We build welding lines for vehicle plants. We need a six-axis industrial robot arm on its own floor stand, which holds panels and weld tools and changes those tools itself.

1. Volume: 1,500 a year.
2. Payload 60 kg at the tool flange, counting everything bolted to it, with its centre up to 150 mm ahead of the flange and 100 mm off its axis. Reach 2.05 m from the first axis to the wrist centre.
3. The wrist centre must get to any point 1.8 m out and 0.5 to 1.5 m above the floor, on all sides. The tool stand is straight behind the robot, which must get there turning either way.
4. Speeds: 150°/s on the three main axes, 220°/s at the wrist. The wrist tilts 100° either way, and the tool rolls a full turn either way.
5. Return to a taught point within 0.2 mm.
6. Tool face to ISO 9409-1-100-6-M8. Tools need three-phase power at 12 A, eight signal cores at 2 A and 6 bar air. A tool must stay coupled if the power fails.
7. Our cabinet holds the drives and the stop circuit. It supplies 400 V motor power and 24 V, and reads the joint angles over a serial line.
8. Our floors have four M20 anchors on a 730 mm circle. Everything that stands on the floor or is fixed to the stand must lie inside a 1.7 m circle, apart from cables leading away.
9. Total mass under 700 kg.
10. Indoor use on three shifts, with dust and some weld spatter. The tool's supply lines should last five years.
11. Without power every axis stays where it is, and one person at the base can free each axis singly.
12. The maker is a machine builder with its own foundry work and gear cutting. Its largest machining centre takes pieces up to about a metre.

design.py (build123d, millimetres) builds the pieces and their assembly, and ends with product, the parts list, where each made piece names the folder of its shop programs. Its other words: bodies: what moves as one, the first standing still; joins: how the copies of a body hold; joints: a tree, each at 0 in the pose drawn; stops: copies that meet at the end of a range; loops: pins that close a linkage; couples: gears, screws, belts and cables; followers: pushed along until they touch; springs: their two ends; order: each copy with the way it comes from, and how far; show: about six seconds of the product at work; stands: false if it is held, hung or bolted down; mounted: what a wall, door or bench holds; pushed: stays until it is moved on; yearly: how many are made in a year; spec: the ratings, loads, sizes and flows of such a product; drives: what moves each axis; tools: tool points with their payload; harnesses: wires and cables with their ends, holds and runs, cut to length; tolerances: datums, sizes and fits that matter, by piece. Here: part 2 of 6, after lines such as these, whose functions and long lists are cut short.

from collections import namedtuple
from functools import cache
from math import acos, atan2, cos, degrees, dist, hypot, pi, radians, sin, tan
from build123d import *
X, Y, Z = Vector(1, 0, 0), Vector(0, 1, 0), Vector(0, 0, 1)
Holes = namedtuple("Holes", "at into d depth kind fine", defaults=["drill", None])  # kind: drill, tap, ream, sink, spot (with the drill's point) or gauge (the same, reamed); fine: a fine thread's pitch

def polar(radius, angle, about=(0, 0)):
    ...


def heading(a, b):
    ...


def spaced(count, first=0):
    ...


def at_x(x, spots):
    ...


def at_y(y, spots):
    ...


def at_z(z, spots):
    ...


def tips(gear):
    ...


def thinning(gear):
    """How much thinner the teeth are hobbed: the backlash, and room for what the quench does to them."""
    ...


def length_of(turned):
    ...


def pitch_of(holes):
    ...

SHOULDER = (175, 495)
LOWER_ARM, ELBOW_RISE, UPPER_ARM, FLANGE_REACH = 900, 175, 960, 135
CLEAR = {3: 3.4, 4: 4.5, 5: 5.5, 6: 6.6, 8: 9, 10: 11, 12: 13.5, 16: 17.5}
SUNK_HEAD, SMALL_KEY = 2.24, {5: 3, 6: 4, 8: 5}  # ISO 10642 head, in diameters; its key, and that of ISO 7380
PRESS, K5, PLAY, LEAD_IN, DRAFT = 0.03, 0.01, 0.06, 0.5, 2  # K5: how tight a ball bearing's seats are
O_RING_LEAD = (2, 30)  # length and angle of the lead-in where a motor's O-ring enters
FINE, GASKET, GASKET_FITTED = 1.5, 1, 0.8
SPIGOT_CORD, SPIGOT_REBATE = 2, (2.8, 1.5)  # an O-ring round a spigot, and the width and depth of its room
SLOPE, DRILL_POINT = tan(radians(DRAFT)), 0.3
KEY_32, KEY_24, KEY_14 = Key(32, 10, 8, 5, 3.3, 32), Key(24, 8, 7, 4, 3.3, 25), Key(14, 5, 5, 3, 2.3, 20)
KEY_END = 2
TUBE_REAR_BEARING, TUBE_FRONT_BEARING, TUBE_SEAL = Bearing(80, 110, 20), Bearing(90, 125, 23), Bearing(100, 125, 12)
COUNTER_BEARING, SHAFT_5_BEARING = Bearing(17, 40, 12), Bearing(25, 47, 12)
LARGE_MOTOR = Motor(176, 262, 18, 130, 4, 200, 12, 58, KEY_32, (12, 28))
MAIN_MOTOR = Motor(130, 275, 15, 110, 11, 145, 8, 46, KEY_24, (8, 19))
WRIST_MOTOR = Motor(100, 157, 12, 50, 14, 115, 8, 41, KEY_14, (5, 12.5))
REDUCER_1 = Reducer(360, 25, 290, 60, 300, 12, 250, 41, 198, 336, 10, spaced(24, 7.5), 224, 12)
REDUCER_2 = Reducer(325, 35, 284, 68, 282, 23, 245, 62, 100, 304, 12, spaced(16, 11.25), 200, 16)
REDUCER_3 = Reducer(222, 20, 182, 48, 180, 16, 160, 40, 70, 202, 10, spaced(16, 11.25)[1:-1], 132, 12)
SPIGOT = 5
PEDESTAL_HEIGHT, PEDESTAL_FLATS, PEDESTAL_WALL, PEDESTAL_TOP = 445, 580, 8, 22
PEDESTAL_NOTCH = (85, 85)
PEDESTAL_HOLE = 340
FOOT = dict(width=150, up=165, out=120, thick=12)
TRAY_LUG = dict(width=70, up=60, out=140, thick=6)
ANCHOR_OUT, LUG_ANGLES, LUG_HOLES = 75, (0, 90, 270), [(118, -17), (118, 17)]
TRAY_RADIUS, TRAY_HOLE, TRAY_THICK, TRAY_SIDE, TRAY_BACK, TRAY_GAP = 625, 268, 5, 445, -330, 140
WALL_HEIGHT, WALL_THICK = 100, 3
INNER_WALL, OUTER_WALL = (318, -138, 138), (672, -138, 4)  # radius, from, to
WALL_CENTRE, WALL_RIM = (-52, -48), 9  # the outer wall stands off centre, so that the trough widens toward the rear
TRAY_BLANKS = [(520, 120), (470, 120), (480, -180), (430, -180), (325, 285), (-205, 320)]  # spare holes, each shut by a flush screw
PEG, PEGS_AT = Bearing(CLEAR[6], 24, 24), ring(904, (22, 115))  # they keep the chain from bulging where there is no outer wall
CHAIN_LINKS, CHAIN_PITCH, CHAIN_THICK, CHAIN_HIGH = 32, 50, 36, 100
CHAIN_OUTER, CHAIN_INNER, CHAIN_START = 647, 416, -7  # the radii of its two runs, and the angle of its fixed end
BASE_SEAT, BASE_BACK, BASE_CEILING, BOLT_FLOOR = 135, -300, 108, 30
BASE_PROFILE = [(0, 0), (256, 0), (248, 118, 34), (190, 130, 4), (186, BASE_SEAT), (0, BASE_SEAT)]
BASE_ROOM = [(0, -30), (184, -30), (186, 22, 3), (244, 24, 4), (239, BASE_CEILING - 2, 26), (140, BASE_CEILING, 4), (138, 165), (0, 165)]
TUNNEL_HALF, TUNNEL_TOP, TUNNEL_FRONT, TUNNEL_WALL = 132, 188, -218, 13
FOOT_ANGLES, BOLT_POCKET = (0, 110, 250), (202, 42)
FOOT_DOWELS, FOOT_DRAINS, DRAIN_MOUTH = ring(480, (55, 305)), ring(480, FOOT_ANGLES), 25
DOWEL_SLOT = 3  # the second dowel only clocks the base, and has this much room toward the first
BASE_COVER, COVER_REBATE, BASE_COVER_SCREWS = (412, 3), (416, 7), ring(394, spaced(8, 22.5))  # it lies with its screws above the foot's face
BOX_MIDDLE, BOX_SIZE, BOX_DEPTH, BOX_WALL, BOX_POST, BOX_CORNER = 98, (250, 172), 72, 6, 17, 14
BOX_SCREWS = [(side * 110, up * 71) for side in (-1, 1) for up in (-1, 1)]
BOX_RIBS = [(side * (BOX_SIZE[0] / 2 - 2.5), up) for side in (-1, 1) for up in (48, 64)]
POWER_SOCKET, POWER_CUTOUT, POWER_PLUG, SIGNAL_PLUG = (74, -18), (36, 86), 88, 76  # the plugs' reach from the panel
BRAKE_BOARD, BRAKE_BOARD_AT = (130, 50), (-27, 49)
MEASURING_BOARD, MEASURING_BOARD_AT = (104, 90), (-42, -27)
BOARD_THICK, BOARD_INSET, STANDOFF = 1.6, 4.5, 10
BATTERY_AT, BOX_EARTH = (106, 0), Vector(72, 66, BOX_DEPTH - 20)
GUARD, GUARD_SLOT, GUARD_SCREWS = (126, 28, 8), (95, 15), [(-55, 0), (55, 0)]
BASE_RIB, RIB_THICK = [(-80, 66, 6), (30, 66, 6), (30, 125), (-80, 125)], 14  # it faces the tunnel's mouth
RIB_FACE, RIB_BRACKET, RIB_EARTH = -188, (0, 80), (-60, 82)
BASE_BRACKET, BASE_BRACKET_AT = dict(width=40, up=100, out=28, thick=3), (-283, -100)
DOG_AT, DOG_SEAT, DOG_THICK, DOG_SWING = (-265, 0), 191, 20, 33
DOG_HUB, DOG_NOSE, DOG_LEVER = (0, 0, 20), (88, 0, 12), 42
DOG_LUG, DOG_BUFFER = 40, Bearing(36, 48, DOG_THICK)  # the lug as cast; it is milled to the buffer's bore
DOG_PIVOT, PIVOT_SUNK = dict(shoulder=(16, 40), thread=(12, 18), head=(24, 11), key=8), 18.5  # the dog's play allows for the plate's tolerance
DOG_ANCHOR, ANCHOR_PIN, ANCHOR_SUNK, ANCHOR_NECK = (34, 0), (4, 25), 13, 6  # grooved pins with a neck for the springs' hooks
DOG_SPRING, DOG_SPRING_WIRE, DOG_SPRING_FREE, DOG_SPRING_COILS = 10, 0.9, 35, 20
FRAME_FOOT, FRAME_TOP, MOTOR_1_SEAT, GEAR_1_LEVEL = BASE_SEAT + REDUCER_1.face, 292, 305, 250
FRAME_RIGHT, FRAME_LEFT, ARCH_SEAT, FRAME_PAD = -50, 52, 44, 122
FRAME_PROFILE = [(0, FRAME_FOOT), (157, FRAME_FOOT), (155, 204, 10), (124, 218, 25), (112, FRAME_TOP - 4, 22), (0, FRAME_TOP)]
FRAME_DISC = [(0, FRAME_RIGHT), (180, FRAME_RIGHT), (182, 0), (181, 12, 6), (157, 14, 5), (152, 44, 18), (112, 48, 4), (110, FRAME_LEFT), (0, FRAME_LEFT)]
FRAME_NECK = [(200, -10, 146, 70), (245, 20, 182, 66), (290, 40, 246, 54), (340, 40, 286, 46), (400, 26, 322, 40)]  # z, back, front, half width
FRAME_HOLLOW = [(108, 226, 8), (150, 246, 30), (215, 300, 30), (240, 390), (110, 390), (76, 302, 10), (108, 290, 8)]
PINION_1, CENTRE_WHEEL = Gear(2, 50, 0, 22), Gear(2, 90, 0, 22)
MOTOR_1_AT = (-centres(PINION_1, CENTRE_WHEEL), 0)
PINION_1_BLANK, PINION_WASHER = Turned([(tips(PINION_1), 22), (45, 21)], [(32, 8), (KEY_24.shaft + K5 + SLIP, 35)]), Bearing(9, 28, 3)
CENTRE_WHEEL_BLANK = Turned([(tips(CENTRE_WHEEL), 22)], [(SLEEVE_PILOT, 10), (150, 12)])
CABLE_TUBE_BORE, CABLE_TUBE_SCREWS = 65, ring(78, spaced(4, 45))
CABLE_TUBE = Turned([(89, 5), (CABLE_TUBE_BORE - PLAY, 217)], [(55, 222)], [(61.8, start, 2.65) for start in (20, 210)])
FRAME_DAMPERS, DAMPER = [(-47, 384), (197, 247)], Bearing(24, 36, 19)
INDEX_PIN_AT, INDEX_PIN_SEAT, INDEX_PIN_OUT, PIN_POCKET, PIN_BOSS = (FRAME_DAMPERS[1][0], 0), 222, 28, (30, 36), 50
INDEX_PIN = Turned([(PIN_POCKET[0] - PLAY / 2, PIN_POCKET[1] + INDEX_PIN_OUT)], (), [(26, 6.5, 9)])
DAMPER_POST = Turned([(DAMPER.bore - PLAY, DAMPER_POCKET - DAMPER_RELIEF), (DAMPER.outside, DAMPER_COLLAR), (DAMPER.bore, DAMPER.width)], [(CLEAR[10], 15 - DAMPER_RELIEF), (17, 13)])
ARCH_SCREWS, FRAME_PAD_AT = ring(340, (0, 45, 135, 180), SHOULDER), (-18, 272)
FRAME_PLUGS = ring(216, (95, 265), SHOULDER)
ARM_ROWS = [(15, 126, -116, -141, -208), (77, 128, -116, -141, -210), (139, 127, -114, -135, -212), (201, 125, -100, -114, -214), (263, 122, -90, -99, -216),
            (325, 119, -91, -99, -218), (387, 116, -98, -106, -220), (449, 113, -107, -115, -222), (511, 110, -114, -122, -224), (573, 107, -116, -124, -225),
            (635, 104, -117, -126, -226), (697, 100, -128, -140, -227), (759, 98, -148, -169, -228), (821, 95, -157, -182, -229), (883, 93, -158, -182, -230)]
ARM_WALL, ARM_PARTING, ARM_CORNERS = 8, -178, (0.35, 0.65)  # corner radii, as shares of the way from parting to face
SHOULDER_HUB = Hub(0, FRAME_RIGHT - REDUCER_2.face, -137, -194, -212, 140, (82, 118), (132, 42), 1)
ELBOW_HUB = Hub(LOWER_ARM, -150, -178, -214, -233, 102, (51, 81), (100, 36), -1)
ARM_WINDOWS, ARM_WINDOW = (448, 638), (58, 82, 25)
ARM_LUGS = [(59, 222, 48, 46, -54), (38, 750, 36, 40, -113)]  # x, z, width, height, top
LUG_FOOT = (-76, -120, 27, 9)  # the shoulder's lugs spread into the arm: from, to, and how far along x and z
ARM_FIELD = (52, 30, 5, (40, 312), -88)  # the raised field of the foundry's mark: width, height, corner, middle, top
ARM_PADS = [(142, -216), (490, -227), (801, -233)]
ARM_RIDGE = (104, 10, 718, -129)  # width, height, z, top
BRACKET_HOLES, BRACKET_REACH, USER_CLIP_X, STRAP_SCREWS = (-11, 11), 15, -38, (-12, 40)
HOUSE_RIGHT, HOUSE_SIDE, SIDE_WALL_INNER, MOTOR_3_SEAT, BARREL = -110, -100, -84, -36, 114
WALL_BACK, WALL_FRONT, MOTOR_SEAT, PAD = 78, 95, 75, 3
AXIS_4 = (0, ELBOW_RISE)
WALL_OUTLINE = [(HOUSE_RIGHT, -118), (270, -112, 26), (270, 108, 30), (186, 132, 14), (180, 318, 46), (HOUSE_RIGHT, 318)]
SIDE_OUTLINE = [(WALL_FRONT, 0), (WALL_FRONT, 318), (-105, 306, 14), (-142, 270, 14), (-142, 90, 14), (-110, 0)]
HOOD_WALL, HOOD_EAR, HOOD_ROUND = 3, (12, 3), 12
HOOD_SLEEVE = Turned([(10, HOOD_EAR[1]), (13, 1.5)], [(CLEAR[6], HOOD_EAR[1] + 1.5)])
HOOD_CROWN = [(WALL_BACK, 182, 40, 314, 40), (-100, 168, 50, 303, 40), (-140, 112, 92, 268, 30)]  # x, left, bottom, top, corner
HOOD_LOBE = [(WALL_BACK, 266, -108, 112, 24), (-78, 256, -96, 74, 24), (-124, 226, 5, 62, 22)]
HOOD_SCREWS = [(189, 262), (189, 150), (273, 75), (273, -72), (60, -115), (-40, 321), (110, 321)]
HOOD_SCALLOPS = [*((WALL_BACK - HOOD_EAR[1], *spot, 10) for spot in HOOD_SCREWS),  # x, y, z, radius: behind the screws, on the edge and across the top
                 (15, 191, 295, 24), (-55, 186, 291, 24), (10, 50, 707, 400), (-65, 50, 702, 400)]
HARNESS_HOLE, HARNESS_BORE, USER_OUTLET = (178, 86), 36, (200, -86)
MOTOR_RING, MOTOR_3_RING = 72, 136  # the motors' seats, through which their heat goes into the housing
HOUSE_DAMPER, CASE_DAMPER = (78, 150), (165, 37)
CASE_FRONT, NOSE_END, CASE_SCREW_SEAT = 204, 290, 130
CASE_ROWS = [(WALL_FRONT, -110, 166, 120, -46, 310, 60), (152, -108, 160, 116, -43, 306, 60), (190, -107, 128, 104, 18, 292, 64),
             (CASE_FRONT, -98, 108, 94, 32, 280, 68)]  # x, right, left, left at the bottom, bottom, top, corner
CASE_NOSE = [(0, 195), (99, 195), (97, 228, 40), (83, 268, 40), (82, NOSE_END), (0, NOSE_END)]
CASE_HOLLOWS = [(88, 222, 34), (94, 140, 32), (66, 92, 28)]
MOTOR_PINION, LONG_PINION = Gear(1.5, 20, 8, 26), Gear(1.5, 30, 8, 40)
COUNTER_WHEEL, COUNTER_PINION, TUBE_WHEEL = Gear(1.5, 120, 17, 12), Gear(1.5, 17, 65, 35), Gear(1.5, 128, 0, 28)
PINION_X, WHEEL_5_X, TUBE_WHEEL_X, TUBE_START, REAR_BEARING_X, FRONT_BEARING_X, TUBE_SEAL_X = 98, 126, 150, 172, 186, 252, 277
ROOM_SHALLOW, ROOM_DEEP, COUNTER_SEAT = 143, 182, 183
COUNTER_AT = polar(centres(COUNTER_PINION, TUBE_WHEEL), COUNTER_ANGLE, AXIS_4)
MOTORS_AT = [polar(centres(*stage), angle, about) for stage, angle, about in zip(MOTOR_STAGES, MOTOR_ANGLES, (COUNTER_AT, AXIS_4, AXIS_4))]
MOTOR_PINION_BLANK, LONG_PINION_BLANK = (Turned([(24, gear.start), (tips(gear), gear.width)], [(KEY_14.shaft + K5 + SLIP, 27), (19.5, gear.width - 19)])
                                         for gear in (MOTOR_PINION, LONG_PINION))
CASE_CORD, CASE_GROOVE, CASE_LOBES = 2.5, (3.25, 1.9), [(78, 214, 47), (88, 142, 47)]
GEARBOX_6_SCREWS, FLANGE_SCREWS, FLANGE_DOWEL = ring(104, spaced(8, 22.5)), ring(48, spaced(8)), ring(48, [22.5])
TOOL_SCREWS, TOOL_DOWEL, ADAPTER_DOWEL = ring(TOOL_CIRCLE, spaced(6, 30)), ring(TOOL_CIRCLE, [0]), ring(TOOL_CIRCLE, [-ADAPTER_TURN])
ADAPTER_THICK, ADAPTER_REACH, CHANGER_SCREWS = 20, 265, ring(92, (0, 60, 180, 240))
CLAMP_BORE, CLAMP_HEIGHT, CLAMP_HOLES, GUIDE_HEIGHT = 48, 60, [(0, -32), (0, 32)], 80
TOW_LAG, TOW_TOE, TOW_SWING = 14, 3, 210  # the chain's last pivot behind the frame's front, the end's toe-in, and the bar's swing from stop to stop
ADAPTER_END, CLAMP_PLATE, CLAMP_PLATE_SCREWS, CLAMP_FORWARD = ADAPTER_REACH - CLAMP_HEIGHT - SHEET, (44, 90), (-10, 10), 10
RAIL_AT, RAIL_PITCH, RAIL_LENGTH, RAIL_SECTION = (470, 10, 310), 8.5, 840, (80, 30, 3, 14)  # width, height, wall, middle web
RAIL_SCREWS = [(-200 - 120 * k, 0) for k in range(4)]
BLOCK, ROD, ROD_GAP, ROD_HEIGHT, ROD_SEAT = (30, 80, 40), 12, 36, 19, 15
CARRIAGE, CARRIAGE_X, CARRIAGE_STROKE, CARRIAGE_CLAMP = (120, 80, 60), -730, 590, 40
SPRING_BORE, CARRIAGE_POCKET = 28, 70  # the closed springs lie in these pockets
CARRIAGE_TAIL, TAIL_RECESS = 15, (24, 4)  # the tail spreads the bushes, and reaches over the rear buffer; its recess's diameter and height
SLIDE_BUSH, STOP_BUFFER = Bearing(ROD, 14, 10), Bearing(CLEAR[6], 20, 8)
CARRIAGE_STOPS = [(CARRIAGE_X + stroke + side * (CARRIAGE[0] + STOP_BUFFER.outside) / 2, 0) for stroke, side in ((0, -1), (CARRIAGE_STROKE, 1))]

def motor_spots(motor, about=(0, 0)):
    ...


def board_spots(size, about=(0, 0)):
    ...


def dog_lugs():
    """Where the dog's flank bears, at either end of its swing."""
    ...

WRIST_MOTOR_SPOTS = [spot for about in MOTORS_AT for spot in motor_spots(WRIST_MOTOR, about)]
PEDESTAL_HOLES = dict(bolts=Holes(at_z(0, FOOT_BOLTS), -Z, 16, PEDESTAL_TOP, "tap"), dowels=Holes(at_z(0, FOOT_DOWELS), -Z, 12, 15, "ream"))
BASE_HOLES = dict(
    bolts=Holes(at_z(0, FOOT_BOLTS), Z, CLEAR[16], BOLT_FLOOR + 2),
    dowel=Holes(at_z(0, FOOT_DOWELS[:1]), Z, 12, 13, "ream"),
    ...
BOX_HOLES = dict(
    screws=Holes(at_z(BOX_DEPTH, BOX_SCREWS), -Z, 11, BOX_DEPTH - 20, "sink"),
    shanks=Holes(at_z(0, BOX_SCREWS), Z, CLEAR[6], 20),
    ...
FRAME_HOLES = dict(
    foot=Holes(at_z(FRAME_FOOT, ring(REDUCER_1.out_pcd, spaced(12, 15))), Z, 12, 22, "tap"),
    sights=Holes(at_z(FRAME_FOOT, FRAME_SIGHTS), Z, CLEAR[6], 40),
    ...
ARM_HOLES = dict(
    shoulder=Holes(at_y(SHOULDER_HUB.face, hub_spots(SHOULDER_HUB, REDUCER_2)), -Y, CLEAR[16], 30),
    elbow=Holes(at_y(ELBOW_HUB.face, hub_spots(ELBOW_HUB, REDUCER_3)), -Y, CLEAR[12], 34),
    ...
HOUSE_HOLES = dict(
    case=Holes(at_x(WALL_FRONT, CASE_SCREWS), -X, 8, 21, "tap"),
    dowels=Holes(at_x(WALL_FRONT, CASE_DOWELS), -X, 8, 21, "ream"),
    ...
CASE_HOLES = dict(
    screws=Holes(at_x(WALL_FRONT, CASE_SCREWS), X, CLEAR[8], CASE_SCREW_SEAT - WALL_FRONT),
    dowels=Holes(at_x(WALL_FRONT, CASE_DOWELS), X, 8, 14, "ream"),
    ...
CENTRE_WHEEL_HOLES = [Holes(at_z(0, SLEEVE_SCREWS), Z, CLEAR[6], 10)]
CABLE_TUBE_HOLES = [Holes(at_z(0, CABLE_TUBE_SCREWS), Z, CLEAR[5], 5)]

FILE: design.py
FLANGE_HOLES = [Holes(at_z(16, FLANGE_SCREWS), -Z, 11, 6.5, "sink"), Holes(at_z(9.5, FLANGE_SCREWS), -Z, CLEAR[6], 6.5),
                Holes(at_z(22, TOOL_SCREWS), -Z, 8, 22, "tap"), Holes(at_z(22, TOOL_DOWEL), -Z, 8, 22, "ream"), Holes(at_z(16, FLANGE_DOWEL), -Z, 5, 13, "ream")]
ADAPTER_HOLES = [Holes(at_z(ADAPTER_THICK, TOOL_SCREWS), -Z, 15, 9, "sink"), Holes(at_z(11, TOOL_SCREWS), -Z, CLEAR[8], 11),
                 Holes(at_z(ADAPTER_THICK, ADAPTER_DOWEL), -Z, 8, ADAPTER_THICK, "ream"), Holes(at_z(ADAPTER_THICK, CHANGER_SCREWS), -Z, 8, ADAPTER_THICK, "tap"),
                 Holes(at_x(ADAPTER_END, [(y, ADAPTER_THICK / 2) for y in CLAMP_PLATE_SCREWS]), -X, 8, 15, "tap")]
ROD_SPOTS, BLOCK_SCREWS = [(side * ROD_GAP / 2, ROD_HEIGHT) for side in (-1, 1)], [(-7, 0), (7, 0)]
BLOCK_HOLES = [Holes(at_z(BLOCK[2], CLAMP_HOLES), -Z, 8, 18, "tap"), Holes(at_z(BLOCK[2], BLOCK_SCREWS), -Z, 11, 16, "sink"),
               Holes(at_z(24, BLOCK_SCREWS), -Z, CLEAR[6], 24), Holes(at_x(-BLOCK[0] / 2, ROD_SPOTS), X, ROD, ROD_SEAT, "ream")]
CARRIAGE_SEAT, CARRIAGE_BACK = CARRIAGE[0] / 2 - CARRIAGE_POCKET, -CARRIAGE[0] / 2 - CARRIAGE_TAIL
CARRIAGE_HOLES = [Holes(at_z(CARRIAGE[2] + 2, [(CARRIAGE_CLAMP + x, y) for x, y in CLAMP_HOLES]), -Z, 8, 20, "tap"),
                  Holes(at_x(CARRIAGE[0] / 2, ROD_SPOTS), -X, SPRING_BORE, CARRIAGE_POCKET, "sink"),
                  Holes(at_x(CARRIAGE_BACK, ROD_SPOTS), X, SLIDE_BUSH.outside, CARRIAGE_SEAT - CARRIAGE_BACK, "ream")]
CARRIAGE_RECESS = ((CARRIAGE_BACK, 0, TAIL_RECESS[1]), X, TAIL_RECESS[0], CARRIAGE_TAIL)
BLOCKS_X = (-BLOCK[0] / 2, BLOCK[0] / 2 - RAIL_LENGTH)
RAIL_HOLES = [Holes(at_z(0, RAIL_SCREWS), Z, 6, 14, "tap"),
              Holes(at_z(RAIL_SECTION[1], [(x + u, v) for x in BLOCKS_X for u, v in BLOCK_SCREWS] + CARRIAGE_STOPS), -Z, 6, 14, "tap")]
SPRING_FITTED = -BLOCK[0] - CARRIAGE_X - CARRIAGE_SEAT


# ---- Sketches and features that many pieces share

def plane_x(x, about=(0, 0)):
    """Across X: the sketch's axes are y and z, and it looks forward."""
    return Plane((x, *about), Y, X)


def plane_y(y, about=(0, 0)):
    """Across Y: the sketch's axes are x and z, and it looks to the right."""
    return Plane((about[0], y, about[1]), X, -Y)


def plane_z(z, about=(0, 0)):
    return Plane((*about, z), X, Z)


def outline(corners):
    """A polygon (u, v), rounded where a corner has a radius (u, v, r)."""
    points = [corner[:2] for corner in corners]
    clockwise = sum(a[0] * b[1] - a[1] * b[0] for a, b in zip(points, points[1:] + points[:1])) < 0
    with BuildSketch(mode=Mode.PRIVATE) as sketch:
        Polygon(*(points[::-1] if clockwise else points), align=None)
        for u, v, radius in (corner for corner in corners if len(corner) > 2):
            fillet(sketch.vertices().sort_by_distance((u, v, 0))[0], radius)
    return sketch.sketch.face()


def discs(circles, blend=0):
    """Circles (u, v, r) run together, and blended where they cross."""
    with BuildSketch(mode=Mode.PRIVATE) as sketch:
        for u, v, radius in circles:
            with Locations((u, v)):
                Circle(radius)
        if blend:
            fillet([p for p in sketch.vertices() if sum(abs(hypot(p.X - u, p.Y - v) - r) < 0.001 for u, v, r in circles) > 1], blend)
    return sketch.sketch


def link(a, b):
    """Two circles (u, v, r) and what lies between their tangents."""
    way = heading(a, b)
    spread = degrees(acos((a[2] - b[2]) / hypot(b[0] - a[0], b[1] - a[1])))
    with BuildSketch(mode=Mode.PRIVATE) as sketch:
        with BuildLine():
            back = ThreePointArc(*(polar(a[2], way + turn, a) for turn in (spread, 180, -spread)))
            front = ThreePointArc(*(polar(b[2], way + turn, b) for turn in (-spread, 0, spread)))
            Line(back @ 1, front @ 0)
            Line(front @ 1, back @ 0)
        make_face()
    return sketch.sketch.face()


def oblong(width, height, radius, about=(0, 0)):
    return outline([(about[0] + a * width / 2, about[1] + b * height / 2, radius) for a, b in ((-1, -1), (1, -1), (1, 1), (-1, 1))])


def spin(corners, way=Z, about=(0, 0, 0), mode=Mode.ADD):
    """Revolves a profile (radius, place along the axis)."""
    across = Z if abs(way.X) == 1 else X
    return revolve(Plane(about, across, across.cross(way)) * outline(corners), Axis(about, way), mode=mode)


def rod(points, way, diameter, length, mode=Mode.ADD):
    with Locations(*(Plane(point, z_dir=way).location for point in points)):
        Cylinder(diameter / 2, length, align=(Align.CENTER, Align.CENTER, Align.MIN), mode=mode)


def boss(points, into, diameter, length):
    """Round bosses with draft, from their faces into the casting."""
    with Locations(*(Plane(point, z_dir=into).location for point in points)):
        Cone(diameter / 2, diameter / 2 + length * SLOPE, length, align=(Align.CENTER, Align.CENTER, Align.MIN))


def seat(point, into, diameter, depth, lead_in=True):
    """A bored seat, with a lead-in unless it is a shallow relief."""
    rod([point], into, diameter, depth, Mode.SUBTRACT)
    if lead_in and depth >= SPIGOT:
        with Locations(Plane(point, z_dir=into).location):
            Cone(diameter / 2 + LEAD_IN, diameter / 2, LEAD_IN, align=(Align.CENTER, Align.CENTER, Align.MIN), mode=Mode.SUBTRACT)


def sealed_seat(point, into, diameter, depth):
    """The rebate for an O-ring, and the spigot's seat below it."""
    width, sunk = SPIGOT_REBATE
    return dict(rebate=(point, into, diameter + 2 * width, sunk), pilot=(Vector(point) + into * sunk, into, diameter, depth - sunk))


def drill(*groups):
    for holes in groups:
        rod(holes.at, holes.into, holes.d, holes.depth, Mode.SUBTRACT)
        if holes.kind in ("tap", "ream"):
            rod(holes.at, holes.into, *pilot_hole(holes), Mode.SUBTRACT)
        if holes.kind in ("spot", "gauge"):
            with Locations(*(Plane(at + holes.into * holes.depth, z_dir=holes.into).location for at in holes.at)):
                Cone(holes.d / 2, 0, DRILL_POINT * holes.d, align=(Align.CENTER, Align.CENTER, Align.MIN), mode=Mode.SUBTRACT)


def sunk_head(holes):
    return round(SUNK_HEAD * next(size for size, clear in CLEAR.items() if clear == holes.d), 2)


def countersink(holes):
    rim = sunk_head(holes) / 2
    drill(holes)
    for mouth in holes.at:
        spin([(0, 0), (rim, 0), (0, rim)], holes.into, mouth, Mode.SUBTRACT)


def pilot_hole(holes):
    """Diameter and depth of what is drilled before a tap or reamer."""
    return (holes.d - pitch_of(holes), holes.depth + 2 * pitch_of(holes)) if holes.kind == "tap" else (holes.d - 0.25, holes.depth + 1)


def stepped(steps, start=0):
    """The corners (radius, z) of a row of steps."""
    corners = []
    for diameter, length in steps:
        corners += [(diameter / 2, start), (diameter / 2, start + length)]
        start += length
    return corners


def broken(corners):
    """The same anticlockwise profile with a lead-in on each square outer edge."""
    result = []
    for before, corner, after in zip(corners[-1:] + corners, corners, corners[1:] + corners[:1]):
        a, b = Vector(corner[:2]) - Vector(before[:2]), Vector(after[:2]) - Vector(corner[:2])
        if len(corner) == 2 and corner[0] and a.cross(b).Z > 0 and abs(a.dot(b)) < 1e-6 and min(a.length, b.length) > 1.6 * LEAD_IN:
            result += [tuple(Vector(corner) + way.normalized() * LEAD_IN)[:2] for way in (-a, b)]
        else:
            result.append(corner)
    return result


def profile(turned):
    return broken(stepped(turned.outside) + stepped(turned.inside or [(0, length_of(turned))])[::-1])


def groove(diameter, start, width):
    spin([(diameter / 2, start), (diameter, start), (diameter, start + width), (diameter / 2, start + width)], mode=Mode.SUBTRACT)


def turn(turned):
    spin(profile(turned))
    for size in turned.grooves:
        groove(*size)
    for diameter, start, width in turned.bore_grooves:
        rod([(0, 0, start)], Z, diameter, width, Mode.SUBTRACT)


def cut_teeth(gear):
    """Involute teeth of 20 degrees, the first on +X."""
    pitch = gear.module * gear.teeth / 2
    base, root, beyond = pitch * cos(radians(20)), pitch - 1.25 * gear.module, pitch + 1.1 * gear.module

    def flank(radius, side):
        roll, at_pitch = acos(min(base / radius, 1)), radians(20)
        half = (pi * gear.module / 2 + thinning(gear)) / (2 * pitch) + tan(roll) - roll - tan(at_pitch) + at_pitch
        return polar(radius, 180 / gear.teeth + side * degrees(half))

    low = max(base, root + 0.2)
    with BuildSketch(mode=Mode.PRIVATE) as gaps:
        with BuildLine(mode=Mode.PRIVATE) as gap:
            for side in (-1, 1):
                ThreePointArc(flank(low, side), flank((low + beyond) / 2, side), flank(beyond, side))
            Polyline(flank(low, -1), flank(root, -1), flank(root, 1), flank(low, 1))
            Line(flank(beyond, 1), Vector(flank(beyond, -1)).rotate(Axis.Z, 360 / gear.teeth))
        teeth = Wire([Rot(0, 0, angle) * edge for angle in spaced(gear.teeth) for edge in gap.edges()])
        add(Face(Wire.make_circle(beyond + 2), [teeth]), clean=False)
    extrude(plane_z(gear.start) * gaps.face(), gear.width, Z, clean=False, mode=Mode.SUBTRACT)


def hub_keyway(key, start, length):
    with Locations((0, 0, start)):
        Box(key.shaft / 2 + key.in_hub, key.wide, length, align=(Align.MIN, Align.CENTER, Align.MIN), mode=Mode.SUBTRACT)


def key_place(key, end, way):
    """The floor of a keyway on +X, near the shaft's end at z = end; the shaft runs on toward way."""
    return Plane((key.shaft / 2 - key.in_shaft, 0, end + way * (KEY_END + key.length / 2)), Z, X)


def key_shape(key):
    reach = (key.length - key.wide) / 2
    return link((-reach, 0, key.wide / 2), (reach, 0, key.wide / 2))


def shaft_keyway(key, end, way):
    extrude(key_place(key, end, way) * key_shape(key), key.high, X, mode=Mode.SUBTRACT)


def angle_section(out, up, thick):
    """Sheet bent square, with its outer corner at the origin."""
    inside = bend_radius(thick)
    return outline([(0, 0, inside + thick), (out, 0), (out, thick), (thick, thick, inside), (thick, up), (0, up)])


def bend_radius(thick):
    return thick * (2 if thick > 10 else 1.5)


def clamp_holes(place, thick):
    """Tapped holes under a hose clamp that stands at place."""
    return Holes([(place * Pos(*spot)).position for spot in CLAMP_HOLES], -Plane(place).z_dir, 8, thick, "tap")


# ---- Pedestal and tray

def octagon(flats, angles):
    return [polar(flats / 2 / cos(radians(22.5)), angle) for angle in angles]


def make_pedestal_shell():
    """Half of the column: four facets, welded to the other half at two corners."""
    angles, inside = [45 * k - 22.5 for k in range(5)], bend_radius(PEDESTAL_WALL)
    outer, inner = octagon(PEDESTAL_FLATS, angles), octagon(PEDESTAL_FLATS - 2 * PEDESTAL_WALL, angles)
    height = PEDESTAL_HEIGHT - PEDESTAL_TOP
    with BuildPart() as part:
        extrude(outline([inner[0], polar(PEDESTAL_WALL, 0, inner[0]), *((*p, inside + PEDESTAL_WALL) for p in outer[1:4]),
                         polar(PEDESTAL_WALL, 135, inner[4]), inner[4], *((*p, inside) for p in inner[3:0:-1])]), height)
        with Locations((*inner[0], height)):
            Box(4 * PEDESTAL_WALL, 2 * PEDESTAL_NOTCH[0], 2 * PEDESTAL_NOTCH[1], mode=Mode.SUBTRACT)
    return part.part


def make_pedestal_top():
    with BuildPart() as part:
        extrude(outline([(*p, 20) for p in octagon(PEDESTAL_FLATS, spaced(8, 22.5))]), -PEDESTAL_TOP)
        Hole(PEDESTAL_HOLE / 2)
        drill(*PEDESTAL_HOLES.values())
    return part.part


def make_pedestal_foot():
    with BuildPart() as part:
        extrude(Plane.XZ * angle_section(FOOT["out"], FOOT["up"], FOOT["thick"]), FOOT["width"] / 2, both=True)
        with Locations((ANCHOR_OUT, 0)):
            Hole(11)
    return part.part


LUG_THREADS = Holes(at_z(0, LUG_HOLES), Z, 6, TRAY_LUG["thick"], "tap")
LUG_PLACES = [Rot(0, 0, angle) * Pos(PEDESTAL_FLATS / 2, 0, 0) * Rot(180, 0, 0) for angle in LUG_ANGLES]
TRAY_SUNK = Holes([(place * Pos(*spot, -TRAY_THICK)).position for place in LUG_PLACES for spot in LUG_HOLES], -Z, CLEAR[6], TRAY_THICK)  # the chain slides over these heads
TRAY_SPARE = TRAY_SUNK._replace(at=at_z(TRAY_THICK, TRAY_BLANKS))
FIXED_END = Pos(*polar(CHAIN_OUTER, CHAIN_START, WALL_CENTRE), TRAY_THICK) * Rot(0, 0, CHAIN_START + 90 + TOW_TOE)
FIXED_END_THREADS = Holes(at_z(0, [(27, 0), (46, 0)]), Z, 6, 14, "tap")
MOVING_END_THREADS = Holes(at_y(-CHAIN_THICK / 2, [(x, CHAIN_HIGH - z) for x in (28, 46) for z in (9, 27)]), Y, 6, 14, "tap")
TRAY_INLET = polar(CHAIN_OUTER - 16, 2, WALL_CENTRE)


def make_tray_lug():
    with BuildPart() as part:
        extrude(Plane.XZ * angle_section(TRAY_LUG["out"], TRAY_LUG["up"], TRAY_LUG["thick"]), TRAY_LUG["width"] / 2, both=True)
        drill(LUG_THREADS)
    return part.part


def make_tray():
    far = 2 * TRAY_RADIUS
    tip = polar(OUTER_WALL[0] + WALL_RIM + 1, OUTER_WALL[1] - 1, WALL_CENTRE)
    with BuildPart() as part:
        with BuildSketch():
            add(discs([(0, 0, TRAY_RADIUS), (*WALL_CENTRE, OUTER_WALL[0] + WALL_RIM)]))
            Circle(TRAY_HOLE, mode=Mode.SUBTRACT)
            add(outline([(far, TRAY_SIDE), (far, far), (-far, far), (-far, tip[1]), tip, (TRAY_BACK, -TRAY_GAP, 5), (0, -TRAY_GAP), (0, TRAY_GAP),
                         (TRAY_BACK, TRAY_GAP, 5), (TRAY_BACK, TRAY_SIDE, 5)]), mode=Mode.SUBTRACT)
        extrude(amount=TRAY_THICK)
        countersink(TRAY_SUNK)
        countersink(TRAY_SPARE)
        drill(Holes([*((FIXED_END * Pos(at)).position for at in FIXED_END_THREADS.at), *at_z(TRAY_THICK, PEGS_AT)], -Z, CLEAR[6], TRAY_THICK),
              Holes(at_z(0, [TRAY_INLET]), Z, 70, TRAY_THICK))
    return part.part


def rolled_wall(radius, start, end, height=WALL_HEIGHT):
    with BuildPart() as part:
        with BuildSketch(Plane.XZ):
            with Locations((radius, 0)):
                Rectangle(WALL_THICK, height, align=Align.MIN)
        revolve(revolution_arc=end - start)
    return part.part


def make_inner_wall():
    return rolled_wall(*INNER_WALL)


def make_outer_wall():
    return rolled_wall(*OUTER_WALL)


# ---- Base

def bolt_pockets(grown, floor):
    start, half = BOLT_POCKET[0] - grown, BOLT_POCKET[1] + grown
    for angle in FOOT_ANGLES:
        loft([Rot(0, 0, angle) * (plane_z(floor + rise) * oblong(100 + 2 * wider, 2 * (half + wider), 14 + grown + wider, (start + 50, 0)))
              for rise, wider in ((0, 0), (200, 200 * SLOPE))], ruled=True, mode=Mode.SUBTRACT)


def tunnel(inset, back, bottom):
    """The cable tunnel from the base's shell to the connector box."""
    for front, top in ((TUNNEL_FRONT - inset, TUNNEL_TOP - inset), (-150, 116 - inset)):
        half, lean = TUNNEL_HALF - inset, (top - bottom) * SLOPE
        corner = 8 + 2 * inset
        low = (corner + 16,) if inset else ()
        section = [(-half, bottom, *low), (half, bottom, *low), (half - lean, top, corner), (lean - half, top, corner)]
        body = extrude(plane_x(back) * outline(section), front - back + 20, mode=Mode.PRIVATE)
        add(body.split(Plane((front, 0, top), z_dir=(1, 0, 2 * SLOPE)), Keep.BOTTOM))


@cache
def base_skin():
    with BuildPart() as part:
        spin(BASE_PROFILE)
        tunnel(0, BASE_BACK, 0)
        bolt_pockets(0, BOLT_FLOOR + 2)
        boss(at_z(DOG_SEAT, [DOG_AT]), -Z, 2 * DOG_HUB[2], DOG_SEAT - TUNNEL_TOP + 1)
        boss(at_z(DOG_SEAT + DOG_THICK, dog_lugs()), -Z, DOG_LUG, DOG_SEAT + DOG_THICK - TUNNEL_TOP + 1)
    return part.part


@cache
def base_room():
    with BuildPart() as part:
        spin(BASE_ROOM)
        tunnel(TUNNEL_WALL, BASE_BACK - 30, TUNNEL_WALL + 3)
        bolt_pockets(10, -40)
        extrude(plane_x(RIB_FACE) * outline(BASE_RIB), RIB_THICK, mode=Mode.SUBTRACT)
        for spot in BASE_COVER_SCREWS[3:5]:  # bosses on the tunnel's floor keep these two threads blind
            spin([(0, 0), (10, 0), (9, 23, 3), (0, 23)], about=(*spot, 0), mode=Mode.SUBTRACT)
        spin([(0, DOG_SEAT - 52), (15, DOG_SEAT - 52, 4), (19, DOG_SEAT), (0, DOG_SEAT)], about=(*DOG_AT, 0), mode=Mode.SUBTRACT)
    return part.part


BASE_BORE = ((0, 0, BASE_SEAT), -Z, REDUCER_1.body, 30)


def dowel_slot():
    (x, y), dowel = FOOT_DOWELS[1], BASE_HOLES["dowel"]
    return plane_z(dowel.depth) * link((x, y - DOWEL_SLOT / 2, dowel.d / 2), (x, y + DOWEL_SLOT / 2, dowel.d / 2))


def make_base():
    with BuildPart() as part:
        add(base_skin())
        add(base_room(), mode=Mode.SUBTRACT)
        seat(*BASE_BORE)
        rod([Vector()], Z, *COVER_REBATE, Mode.SUBTRACT)
        extrude(dowel_slot(), BASE_HOLES["dowel"].depth, -Z, mode=Mode.SUBTRACT)
        with Locations(*at_z(DOG_SEAT, dog_lugs())):
            add(sleeve(*DOG_BUFFER), mode=Mode.SUBTRACT)
        with Locations(*FOOT_DRAINS):
            Cone(DRAIN_MOUTH / 2, 0, DRAIN_MOUTH / 2, align=(Align.CENTER, Align.CENTER, Align.MIN), mode=Mode.SUBTRACT)
        drill(*BASE_HOLES.values())
    return part.part


DOG_HOLES = dict(pivot=Holes([Z * DOG_THICK], -Z, DOG_PIVOT["shoulder"][0], DOG_THICK, "ream"), anchor=BASE_HOLES["anchors"]._replace(at=at_z(DOG_THICK, [DOG_ANCHOR])))
DOG_PULLS = [Vector(lug) - Vector(DOG_AT) - Vector(DOG_ANCHOR) for lug in dog_lugs()]
DOG_SPRING_FITTED = DOG_PULLS[0].length - ANCHOR_PIN[0]


def make_stop_dog():
    with BuildPart() as part:
        extrude(link(DOG_HUB, DOG_NOSE), DOG_THICK, Z)
        drill(*DOG_HOLES.values())
    return part.part


def make_dog_spring():
    return sleeve(DOG_SPRING - 2 * DOG_SPRING_WIRE, DOG_SPRING, DOG_SPRING_FITTED)


def make_base_cover():
    """It shuts the base under the loop of the harness, which lies on it."""
    with BuildPart() as part:
        rod([Vector()], Z, *BASE_COVER)
        drill(Holes(at_z(0, BASE_COVER_SCREWS), Z, CLEAR[5], BASE_COVER[1]))
    return part.part


def make_base_gasket():
    return gasket(discs([(0, 0, BASE_COVER[0] / 2)]), discs([(0, 0, BASE_ROOM[2][0])]), BASE_COVER_SCREWS, 5)


def make_base_bracket():
    """An upright on the tunnel, to which a user's leads are tied."""
    with BuildPart() as part:
        section = angle_section(BASE_BRACKET["out"], BASE_BRACKET["up"], BASE_BRACKET["thick"])
        extrude(Plane((0, BRACKET_REACH, 0), -Y, -X) * section, BASE_BRACKET["width"] / 2, both=True)
        rod([(0, BRACKET_REACH, BASE_BRACKET["up"] - 16)], -Y, 14, BASE_BRACKET["thick"], Mode.SUBTRACT)
        drill(BRACKET_DRILLED)
    return part.part


def box_skin(stock=0):
    with BuildPart() as part:
        loft([plane_z(z) * oblong(*(size - 2 * z * tan(radians(1.2)) for size in BOX_SIZE), BOX_CORNER) for z in (-stock, BOX_DEPTH + stock)], ruled=True)
        for spot in BOX_RIBS:
            spin(solid_of([(4 - z * tan(radians(1.2)), z) for z in (-stock, BOX_DEPTH + stock)]), about=(*spot, 0))
    return part.part


def box_section(z):
    """The room between four corner posts; the box is open at z = 0."""
    width, height = (size / 2 - BOX_WALL - z * tan(radians(1.5)) for size in BOX_SIZE)
    quarter = [(width, height - BOX_POST, 5), (width - BOX_POST, height - BOX_POST, 9), (width - BOX_POST, height, 5)]
    return plane_z(z) * outline([(a * u, b * v, r) for a, b in ((1, 1), (-1, 1), (-1, -1), (1, -1)) for u, v, r in quarter[::a * b]])

def box_room(past=1):
    with BuildPart() as part:
        loft([box_section(-past), box_section(BOX_DEPTH - BOX_WALL)], ruled=True)
        fillet(part.faces().sort_by(Axis.Z)[-1].edges(), 3)
        spin([(0, 0), (7.5, 0), (8.5, 20), (0, 20)], about=BOX_EARTH, mode=Mode.SUBTRACT)
    return part.part


def gasket(outside, window, screws, size):
    with BuildPart() as part:
        with BuildSketch():
            add(outside)
            add(window, mode=Mode.SUBTRACT)
            with Locations(*screws):
                Circle(CLEAR[size] / 2, mode=Mode.SUBTRACT)
        extrude(amount=GASKET)
    return part.part


def make_box_gasket():
    return gasket(oblong(*BOX_SIZE, BOX_CORNER), box_section(0), BOX_SCREWS, 6)


def make_connector_box():
    with BuildPart() as part:
        add(box_skin())
        add(box_room(), mode=Mode.SUBTRACT)
        extrude(plane_z(BOX_DEPTH) * oblong(*POWER_CUTOUT, 6, POWER_SOCKET), -BOX_WALL, mode=Mode.SUBTRACT)
        drill(*BOX_HOLES.values())
    return part.part


GUARD_HOLES = Holes(at_z(GUARD[2], GUARD_SCREWS), -Z, CLEAR[4], GUARD[2])


def make_button_guard():
    """The brake buttons lie 5 below its face, where only a finger reaches them."""
    with BuildPart() as part:
        extrude(oblong(*GUARD[:2], 6), GUARD[2])
        extrude(oblong(*GUARD_SLOT, 7), GUARD[2], mode=Mode.SUBTRACT)
        drill(GUARD_HOLES)
    return part.part


def bare_board(size):
    with BuildPart() as part:
        Box(*size, BOARD_THICK, align=(Align.CENTER, Align.CENTER, Align.MIN))
        with Locations(*board_spots(size)):
            Hole(1.6)
    return part.part


def make_brake_board():
    return bare_board(BRAKE_BOARD)


def make_measuring_board():
    return bare_board(MEASURING_BOARD)


# ---- Frame and the drive of axis 1

def across_parting(shape, right, left):
    """A feature of the frame that is widest at y = 0; shape(more) is its outline, grown by more."""
    for y in (right, left):
        loft([plane_y(0) * shape(SLOPE * max(-right, left)), plane_y(y) * shape(SLOPE * (max(-right, left) - abs(y)))], ruled=True)


def frame_pad(more=0):
    return oblong(46 + 2 * more, 24 + 2 * more, 8 + more, FRAME_PAD_AT)


def frame_horn(number, more=0):
    return link((*FRAME_DAMPERS[number], 19 + more), (*((40, 420), (150, 275))[number], 28 + more))


def motor_1_boss(more=0):
    half = MAIN_MOTOR.side / 2 + 3 + more
    crest = half + 3
    return outline([(MOTOR_1_AT[0] + x, *rest) for x, *rest in
                    [(-half, -half, 20), (half, -half, 20), (crest, 0), (half, half, 20), (-half, half, 20), (-crest, 0)]])


@cache
def frame_skin():
    with BuildPart() as part:
        extrude(plane_z(MOTOR_1_SEAT) * motor_1_boss(), -85)
        extrude(plane_x(-250) * outline([(-69, 320), (-69, 234, 14), (0, 222, 200), (69, 234, 14), (69, 320)]), 250, mode=Mode.INTERSECT)
        spin(FRAME_PROFILE)
        loft([plane_z(z) * link((back + half, 0, half), (front - half, 0, half)) for z, back, front, half in FRAME_NECK])
        spin(FRAME_DISC, Y, (SHOULDER[0], 0, SHOULDER[1]))
        across_parting(frame_pad, -FRAME_PAD, FRAME_PAD)
        for number in range(2):
            across_parting(lambda more: frame_horn(number, more), FRAME_RIGHT, 10)
        rod(at_z(INDEX_PIN_SEAT, [INDEX_PIN_AT]), Z, PIN_BOSS, 70)
        boss(at_y(ARCH_SEAT, ARCH_SCREWS), -Y, 20, 38)
        boss(at_y(FRAME_LEFT, FRAME_PLUGS), -Y, 24, 14)
    return part.part


@cache
def frame_room():
    """The gear room of axis 1, with the ways to its core's prints."""
    with BuildPart() as part:
        spin([(0, 137), (95.5, 140), (95.5, GEAR_1_LEVEL + 26, 3), (28, GEAR_1_LEVEL + 28, 3), (28, FRAME_TOP + 25), (0, FRAME_TOP + 26)])
        spin([(0, GEAR_1_LEVEL - 8), (57, GEAR_1_LEVEL - 6, 3), (57, 281), (51, 288), (51, MOTOR_1_SEAT + 28), (0, MOTOR_1_SEAT + 30)], about=(*MOTOR_1_AT, 0))
    return part.part


def frame_hollow():
    """The hollow of the neck, which opens into the seat of reducer 2."""
    with BuildPart() as part:
        extrude(plane_y(20) * outline(FRAME_HOLLOW), 38)
        fillet(part.edges().filter_by(Plane.XZ), 5)
    return part.part


FRAME_SEATS = dict(
    **sealed_seat((0, 0, FRAME_FOOT), Z, REDUCER_1.pilot, SPIGOT + 2),
    tube_face=((0, 0, GEAR_1_LEVEL + 26), Z, 76, 3), tube=((0, 0, GEAR_1_LEVEL + 29), Z, CABLE_TUBE_BORE, 15),
    pin=((*INDEX_PIN_AT, INDEX_PIN_SEAT), Z, *PIN_POCKET),
    motor_1=((*MOTOR_1_AT, MOTOR_1_SEAT), -Z, MAIN_MOTOR.pilot, 26),
    reducer=(*at_y(FRAME_RIGHT, [SHOULDER]), Y, REDUCER_2.body, REDUCER_2.body_length + 4),
    motor_2=(*at_y(FRAME_LEFT, [SHOULDER]), -Y, LARGE_MOTOR.pilot, 31))


def make_frame():
    with BuildPart() as part:
        add(frame_skin())
        add([frame_room(), frame_hollow()], mode=Mode.SUBTRACT)
        for bore in FRAME_SEATS.values():
            seat(*bore)
        drill(*FRAME_HOLES.values())
    return part.part


def turned_piece(blank, gear=None, key=None, holes=()):
    """A wheel, sleeve or pin: turned, with its teeth, the keyway of its bore and its holes."""
    with BuildPart() as part:
        turn(blank)
        if key:
            hub_keyway(key, 0, length_of(blank))
        drill(*holes)
        if gear:
            cut_teeth(gear)
    return part.part


def keyed_shaft(blank, keyways, gear=None, holes=()):
    with BuildPart() as part:
        turn(blank)
        for keyway in keyways:
            shaft_keyway(*keyway)
        drill(*holes)
        if gear:
            cut_teeth(gear)
    return part.part


def make_pinion_1():
    return turned_piece(PINION_1_BLANK, PINION_1, KEY_24)


def make_centre_wheel():
    return turned_piece(CENTRE_WHEEL_BLANK, CENTRE_WHEEL, holes=CENTRE_WHEEL_HOLES)


def make_cable_tube():
    return turned_piece(CABLE_TUBE, holes=CABLE_TUBE_HOLES)


def make_index_pin():
    return turned_piece(INDEX_PIN)


def make_damper_post():
    return turned_piece(DAMPER_POST)


# ---- Lower arm

def arm_section(z, half, inner, outer, crest, corners):
    """A rounded box, widest at the crest."""
    sides = [(half - abs(y - crest) * SLOPE, y, share * abs(y - crest)) for y, share in zip((inner, outer), corners)]
    right = [sides[1], (half, crest), sides[0]]
    return plane_z(z) * outline(right + [(-x, *rest) for x, *rest in right[::-1]])


def drafted_pad(width, height, radius, about, top, foot, mode=Mode.ADD):
    """A rounded pad along Y, of that size at its top and wider toward its foot."""
    more = abs(top - foot) * SLOPE
    loft([plane_y(top) * oblong(width, height, radius, about), plane_y(foot) * oblong(width + 2 * more, height + 2 * more, radius + more, about)], ruled=True, mode=mode)


def arm_hub(hub):
    """A barrel whose outer side has a groove for the screws round a raised nose."""
    inner, outer = hub.groove
    floor = hub.floor - 2
    spin([(0, hub.face), (hub.radius - 3, hub.face), (hub.radius, ARM_PARTING, 40), (hub.radius - 2, hub.rim, 11), (outer + 2, hub.rim, 4),
          (outer, floor, 3), (inner, floor, 3), (inner - 3, hub.nose, 16), (0, hub.nose)], Y, (0, 0, hub.z))


@cache
def arm_skin():
    with BuildPart() as part:
        loft([arm_section(z, half, inner, outer, ARM_PARTING, ARM_CORNERS) for z, half, inner, _, outer in ARM_ROWS])
        arm_hub(SHOULDER_HUB)
        arm_hub(ELBOW_HUB)
        for x, z, width, height, top in ARM_LUGS:
            for side in (-1, 1):
                drafted_pad(width, height, 9, (side * x, z), top, -160)
        (x, z, width, height, _), (start, end, wider, higher) = ARM_LUGS[0], LUG_FOOT
        for side in (-1, 1):
            loft([plane_y(start) * oblong(width, height, 9, (side * x, z)), plane_y(end) * oblong(width + 2 * wider, height + 2 * higher, 18, (side * x, z))], ruled=True)
        drafted_pad(*ARM_FIELD, -120)
        for z, top in ARM_PADS:
            drafted_pad(100, 24, 8, (0, z), top, -195)
        drafted_pad(*ARM_RIDGE[:2], 4, (0, ARM_RIDGE[2]), ARM_RIDGE[3], -160)
    return part.part


@cache
def arm_room():
    """The hollow, narrower where it is shallow, with the windows and cable slots through which its core is held."""
    rows = [(z + 10 - 20 * z / LOWER_ARM, half - ARM_WALL - 1 - max(0, 80 - (floor - outer)) * 0.3, floor, outer + ARM_WALL, (floor + outer + ARM_WALL) / 2)
            for z, half, _, floor, outer in ARM_ROWS]
    with BuildPart() as part:
        loft([arm_section(*row, (0.55, 0.6)) for row in rows])
        nose = SHOULDER_HUB.groove[0] - 11
        spin([(0, -143), (nose, -143, 6), (nose - 2, -197, 10), (0, -197)], Y)
        for z in ARM_WINDOWS:
            drafted_pad(ARM_WINDOW[0] - 2, ARM_WINDOW[1] - 2, ARM_WINDOW[2], (0, z), -70, -150)
        for hub, reducer in ((SHOULDER_HUB, REDUCER_2), (ELBOW_HUB, REDUCER_3)):
            drafted_pad(*hub.slot, hub.slot[1] / 2 - 2, (0, hub.z + hub.way * (reducer.out_pcd / 2 - 3)), -262, -188)
    return part.part


ARM_SEATS = [((0, hub.face, hub.z), -Y, reducer.pilot, SPIGOT + 1) for hub, reducer in ((SHOULDER_HUB, REDUCER_2), (ELBOW_HUB, REDUCER_3))]


def make_lower_arm():
    with BuildPart() as part:
        add(arm_skin())
        add(arm_room(), mode=Mode.SUBTRACT)
        for bore in ARM_SEATS:
            seat(*bore)
        drill(*ARM_HOLES.values())
    return part.part


def make_harness_bracket():
    """An angle with a waisted tongue that the harness is tied to."""
    with BuildPart() as part:
        extrude(Plane((0, BRACKET_REACH, 0), -Y, -X) * angle_section(24, 44, 3), 19, both=True)
        with Locations((-19, BRACKET_REACH, 29), (19, BRACKET_REACH, 29)):
            Box(22, 10, 16, mode=Mode.SUBTRACT)
        drill(BRACKET_DRILLED)
    return part.part


BRACKET_DRILLED = Holes(at_z(0, [(x, 0) for x in BRACKET_HOLES]), Z, CLEAR[6], 3)


# ---- Arm housing, gear case and hood

def barrel_shape(more=0):
    """The elbow's barrel, running forward into the motor wall."""
    return link((0, 0, BARREL + more), (400, 0, BARREL + more + 400 * SLOPE))


def leaning(y, way):
    """The face of a wall at y that draws backward from the motor wall; it looks toward way."""
    return Plane((WALL_BACK, y, 0), z_dir=(-tan(radians(1.2)), way, 0))


@cache
def housing_skin():
    with BuildPart() as part:
        extrude(plane_y(HOUSE_SIDE) * outline(SIDE_OUTLINE), 20, Y)
        extrude(plane_y(HOUSE_RIGHT) * link((*HOUSE_DAMPER, 18), (200, HOUSE_DAMPER[1], 23)), 20, Y)
        split(bisect_by=leaning(SIDE_WALL_INNER, 1), keep=Keep.BOTTOM)
        extrude(plane_y(HOUSE_RIGHT) * barrel_shape(), 80, Y)
        split(bisect_by=leaning(MOTOR_3_SEAT - 1, 1), keep=Keep.BOTTOM)
        for x, z in motor_spots(MAIN_MOTOR):
            rod([(x, MOTOR_3_SEAT, z)], -Y, 26, 10)
        rod([(0, MOTOR_3_SEAT, 0)], -Y, MOTOR_3_RING, 10)
        split(bisect_by=plane_x(WALL_FRONT), keep=Keep.BOTTOM)
        extrude(plane_x(WALL_FRONT) * outline(WALL_OUTLINE), WALL_BACK - WALL_FRONT, taper=DRAFT)
        boss(at_x(WALL_BACK, HOOD_SCREWS), X, 2 * HOOD_EAR[0], WALL_FRONT - WALL_BACK)
        boss(at_x(MOTOR_SEAT, WRIST_MOTOR_SPOTS), X, 18, PAD + 1)
        boss(at_x(MOTOR_SEAT, MOTORS_AT), X, MOTOR_RING, PAD + 1)
    return part.part


HOUSE_SEATS = dict(
    reducer=((0, HOUSE_RIGHT, 0), Y, REDUCER_3.body, REDUCER_3.body_length + 4),
    counter=(*at_x(WALL_FRONT, [COUNTER_AT]), -X, COUNTER_BEARING.outside + K5, COUNTER_BEARING.width),  # the bearing comes on its shaft; its outer ring slides in
    counter_relief=(*at_x(WALL_FRONT - COUNTER_BEARING.width, [COUNTER_AT]), -X, 32, 1),
    harness=(*at_x(WALL_FRONT, [HARNESS_HOLE]), -X, HARNESS_BORE, 21))
MOTOR_BORES = [(Y * MOTOR_3_SEAT, -Y, MAIN_MOTOR.pilot, 22), *((at, X, WRIST_MOTOR.pilot, WALL_FRONT - MOTOR_SEAT) for at in at_x(MOTOR_SEAT, MOTORS_AT))]


def make_arm_housing():
    with BuildPart() as part:
        add(housing_skin())
        for bore in HOUSE_SEATS.values():
            seat(*bore)
        length, angle = O_RING_LEAD
        for mouth, into, diameter, depth in MOTOR_BORES:
            spin(solid_of([(diameter / 2 + length * tan(radians(angle)), 0), (diameter / 2, length), (diameter / 2, depth)]), into, mouth, Mode.SUBTRACT)
        drill(*HOUSE_HOLES.values())
    return part.part


def case_section(x, right, left, heel, bottom, top, corner):
    return plane_x(x) * outline([(right + 34, bottom, corner - 12), (heel, bottom, corner - 12), (left, 170, 100),
                                 (left - 12, top, corner), (right, top, corner), (right, bottom + 110, 80)])


def damper_rib(more=0):
    return link((*CASE_DAMPER, 18 + more), (0, CASE_DAMPER[1] + 10, 40 + more))


@cache
def case_skin():
    with BuildPart() as part:
        extrude(plane_y(HOUSE_RIGHT) * damper_rib(), 80, Y)
        split(bisect_by=plane_x(WALL_FRONT))
        loft([case_section(*row) for row in CASE_ROWS], ruled=True)
        spin(CASE_NOSE, X, (0, *AXIS_4))
    return part.part


WHEEL_ROOM, COUNTER_ROOM = (*AXIS_4, tips(TUBE_WHEEL) / 2 + 2.5), (*COUNTER_AT, tips(COUNTER_WHEEL) / 2 + 3)


@cache
def case_room():
    """The oil room round the gears."""
    shallow = [COUNTER_ROOM, *((*about, tips(pinion) / 2 + 4.5) for about, pinion in zip(MOTORS_AT, (MOTOR_PINION, LONG_PINION)))]
    with BuildPart() as part:
        for circles, depth in ((shallow, ROOM_SHALLOW), ([WHEEL_ROOM, (*COUNTER_AT, 28)], ROOM_DEEP), (CASE_HOLLOWS, 168)):
            for y, z, radius in circles:
                spin([(0, 85), (radius + (depth - 85) * tan(radians(1.5)), 85), (radius, depth, 3), (0, depth)], X, (0, y, z))
    return part.part


def case_seal_line(more=0):
    """What the O-ring between gear case and arm housing encloses."""
    rooms = [WHEEL_ROOM, COUNTER_ROOM, *CASE_LOBES]
    return discs([(y, z, radius + 5.5 + more) for y, z, radius in rooms], 12 - more).face()


CASE_SEATS = dict(
    rear=(*at_x(ROOM_DEEP, [AXIS_4]), X, TUBE_REAR_BEARING.outside - PRESS, REAR_BEARING_X + TUBE_REAR_BEARING.width - ROOM_DEEP),
    counter=(*at_x(ROOM_DEEP, [COUNTER_AT]), X, COUNTER_BEARING.outside - K5, COUNTER_SEAT + COUNTER_BEARING.width - ROOM_DEEP),
    relief=(*at_x(COUNTER_SEAT + COUNTER_BEARING.width, [COUNTER_AT]), X, 32, 1),
    front=(*at_x(NOSE_END, [AXIS_4]), -X, TUBE_FRONT_BEARING.outside - PRESS, NOSE_END - FRONT_BEARING_X))
CASE_BORE = 102  # as cast


def make_gear_case():
    with BuildPart() as part:
        add(case_skin())
        add(case_room(), mode=Mode.SUBTRACT)
        rod(at_x(ROOM_SHALLOW, [AXIS_4]), X, CASE_BORE, NOSE_END, Mode.SUBTRACT)
        for bore in CASE_SEATS.values():
            seat(*bore)
        with BuildSketch(plane_x(WALL_FRONT)):
            add(case_seal_line(CASE_GROOVE[0] / 2))
            add(case_seal_line(-CASE_GROOVE[0] / 2), mode=Mode.SUBTRACT)
        extrude(amount=CASE_GROOVE[1], mode=Mode.SUBTRACT)
        drill(*CASE_HOLES.values())
    return part.part


def mixed(a, b, share):
    return [u + share * (v - u) for u, v in zip(a, b)]


def hood_sections(rows, inset):
    """Sections in turn for the flank, its round shoulder, the slope, and the round into the back."""
    mouth, shoulder, back = ((x + inset * step / 2, 8 * step - 130 + 2 * inset, left - less, bottom + less, top - less, corner - less)
                             for step, ((x, left, bottom, top, corner), less) in enumerate(zip(rows, (inset, inset, inset / 2))))
    middle = [size + HOOD_ROUND * way for size, way in zip(back, (-0.1, 0.1, -1, 1, -1, -1))]
    rounds = [(a, mixed(corner, mixed(a, b, 0.5), 0.5), b) for a, corner, b in
              ((mixed(shoulder, mouth, 0.14), shoulder, mixed(shoulder, back, 0.3)), (mixed(back, shoulder, 0.25), back, middle))]
    return [[plane_x(x) * outline([(right, bottom), (left, bottom, corner), (left, top, corner), (right, top)]) for x, right, left, bottom, top, corner in stretch]
            for stretch in ((mouth, rounds[0][0]), rounds[0], (rounds[0][2], rounds[1][0]), rounds[1])]


@cache
def hood_body(inset=0):
    """The crown over the wrist motors and the lobe over motor 3, solid, and carried on past the side wall."""
    bulges = []
    for rows in (HOOD_CROWN, HOOD_LOBE):
        with BuildPart(mode=Mode.PRIVATE) as bulge:
            for sections in hood_sections(rows, inset):
                loft(sections)
        bulges.append(bulge.part)
    with BuildPart() as part:
        add(bulges)
        for x, y, z, radius in HOOD_SCALLOPS:
            spin(solid_of([(radius + inset + 100 * SLOPE / 2, x - 100), (radius + inset, x + 1.1 * inset)]), X, (0, y, z), Mode.SUBTRACT)
    return part.part


@cache
def hood_opening():
    """Where the side wall and the barrel close the hood."""
    with BuildPart() as part:
        Box(800, 400, 800)
        split(bisect_by=leaning(SIDE_WALL_INNER + 1, 1), keep=Keep.BOTTOM)
        extrude(plane_y(-150) * barrel_shape(1.5), 130, Y)
        extrude(plane_y(-150) * outline([(0, 0), (-BARREL, -20), (-BARREL, -BARREL), (0, -BARREL)]), 130, Y)
        split(bisect_by=leaning(MOTOR_3_SEAT + 1, 1), keep=Keep.BOTTOM)
    return part.part


@cache
def hood_skin():
    with BuildPart() as part:
        add(hood_body())
        boss(at_x(WALL_BACK - HOOD_EAR[1], HOOD_SCREWS), X, 2 * HOOD_EAR[0], HOOD_EAR[1])
        drill(Holes(at_x(WALL_BACK, HOOD_SCREWS), -X, HOOD_SLEEVE.outside[0][0] + 0.3, HOOD_EAR[1]))
    return part.part


def make_hood():
    with BuildPart() as part:
        add(hood_skin())
        add(hood_body(HOOD_WALL), mode=Mode.SUBTRACT)
        add(hood_opening(), mode=Mode.SUBTRACT)
    return part.part


def make_motor_pinion():
    return turned_piece(MOTOR_PINION_BLANK, MOTOR_PINION, KEY_14)


def make_long_pinion():
    return turned_piece(LONG_PINION_BLANK, LONG_PINION, KEY_14)
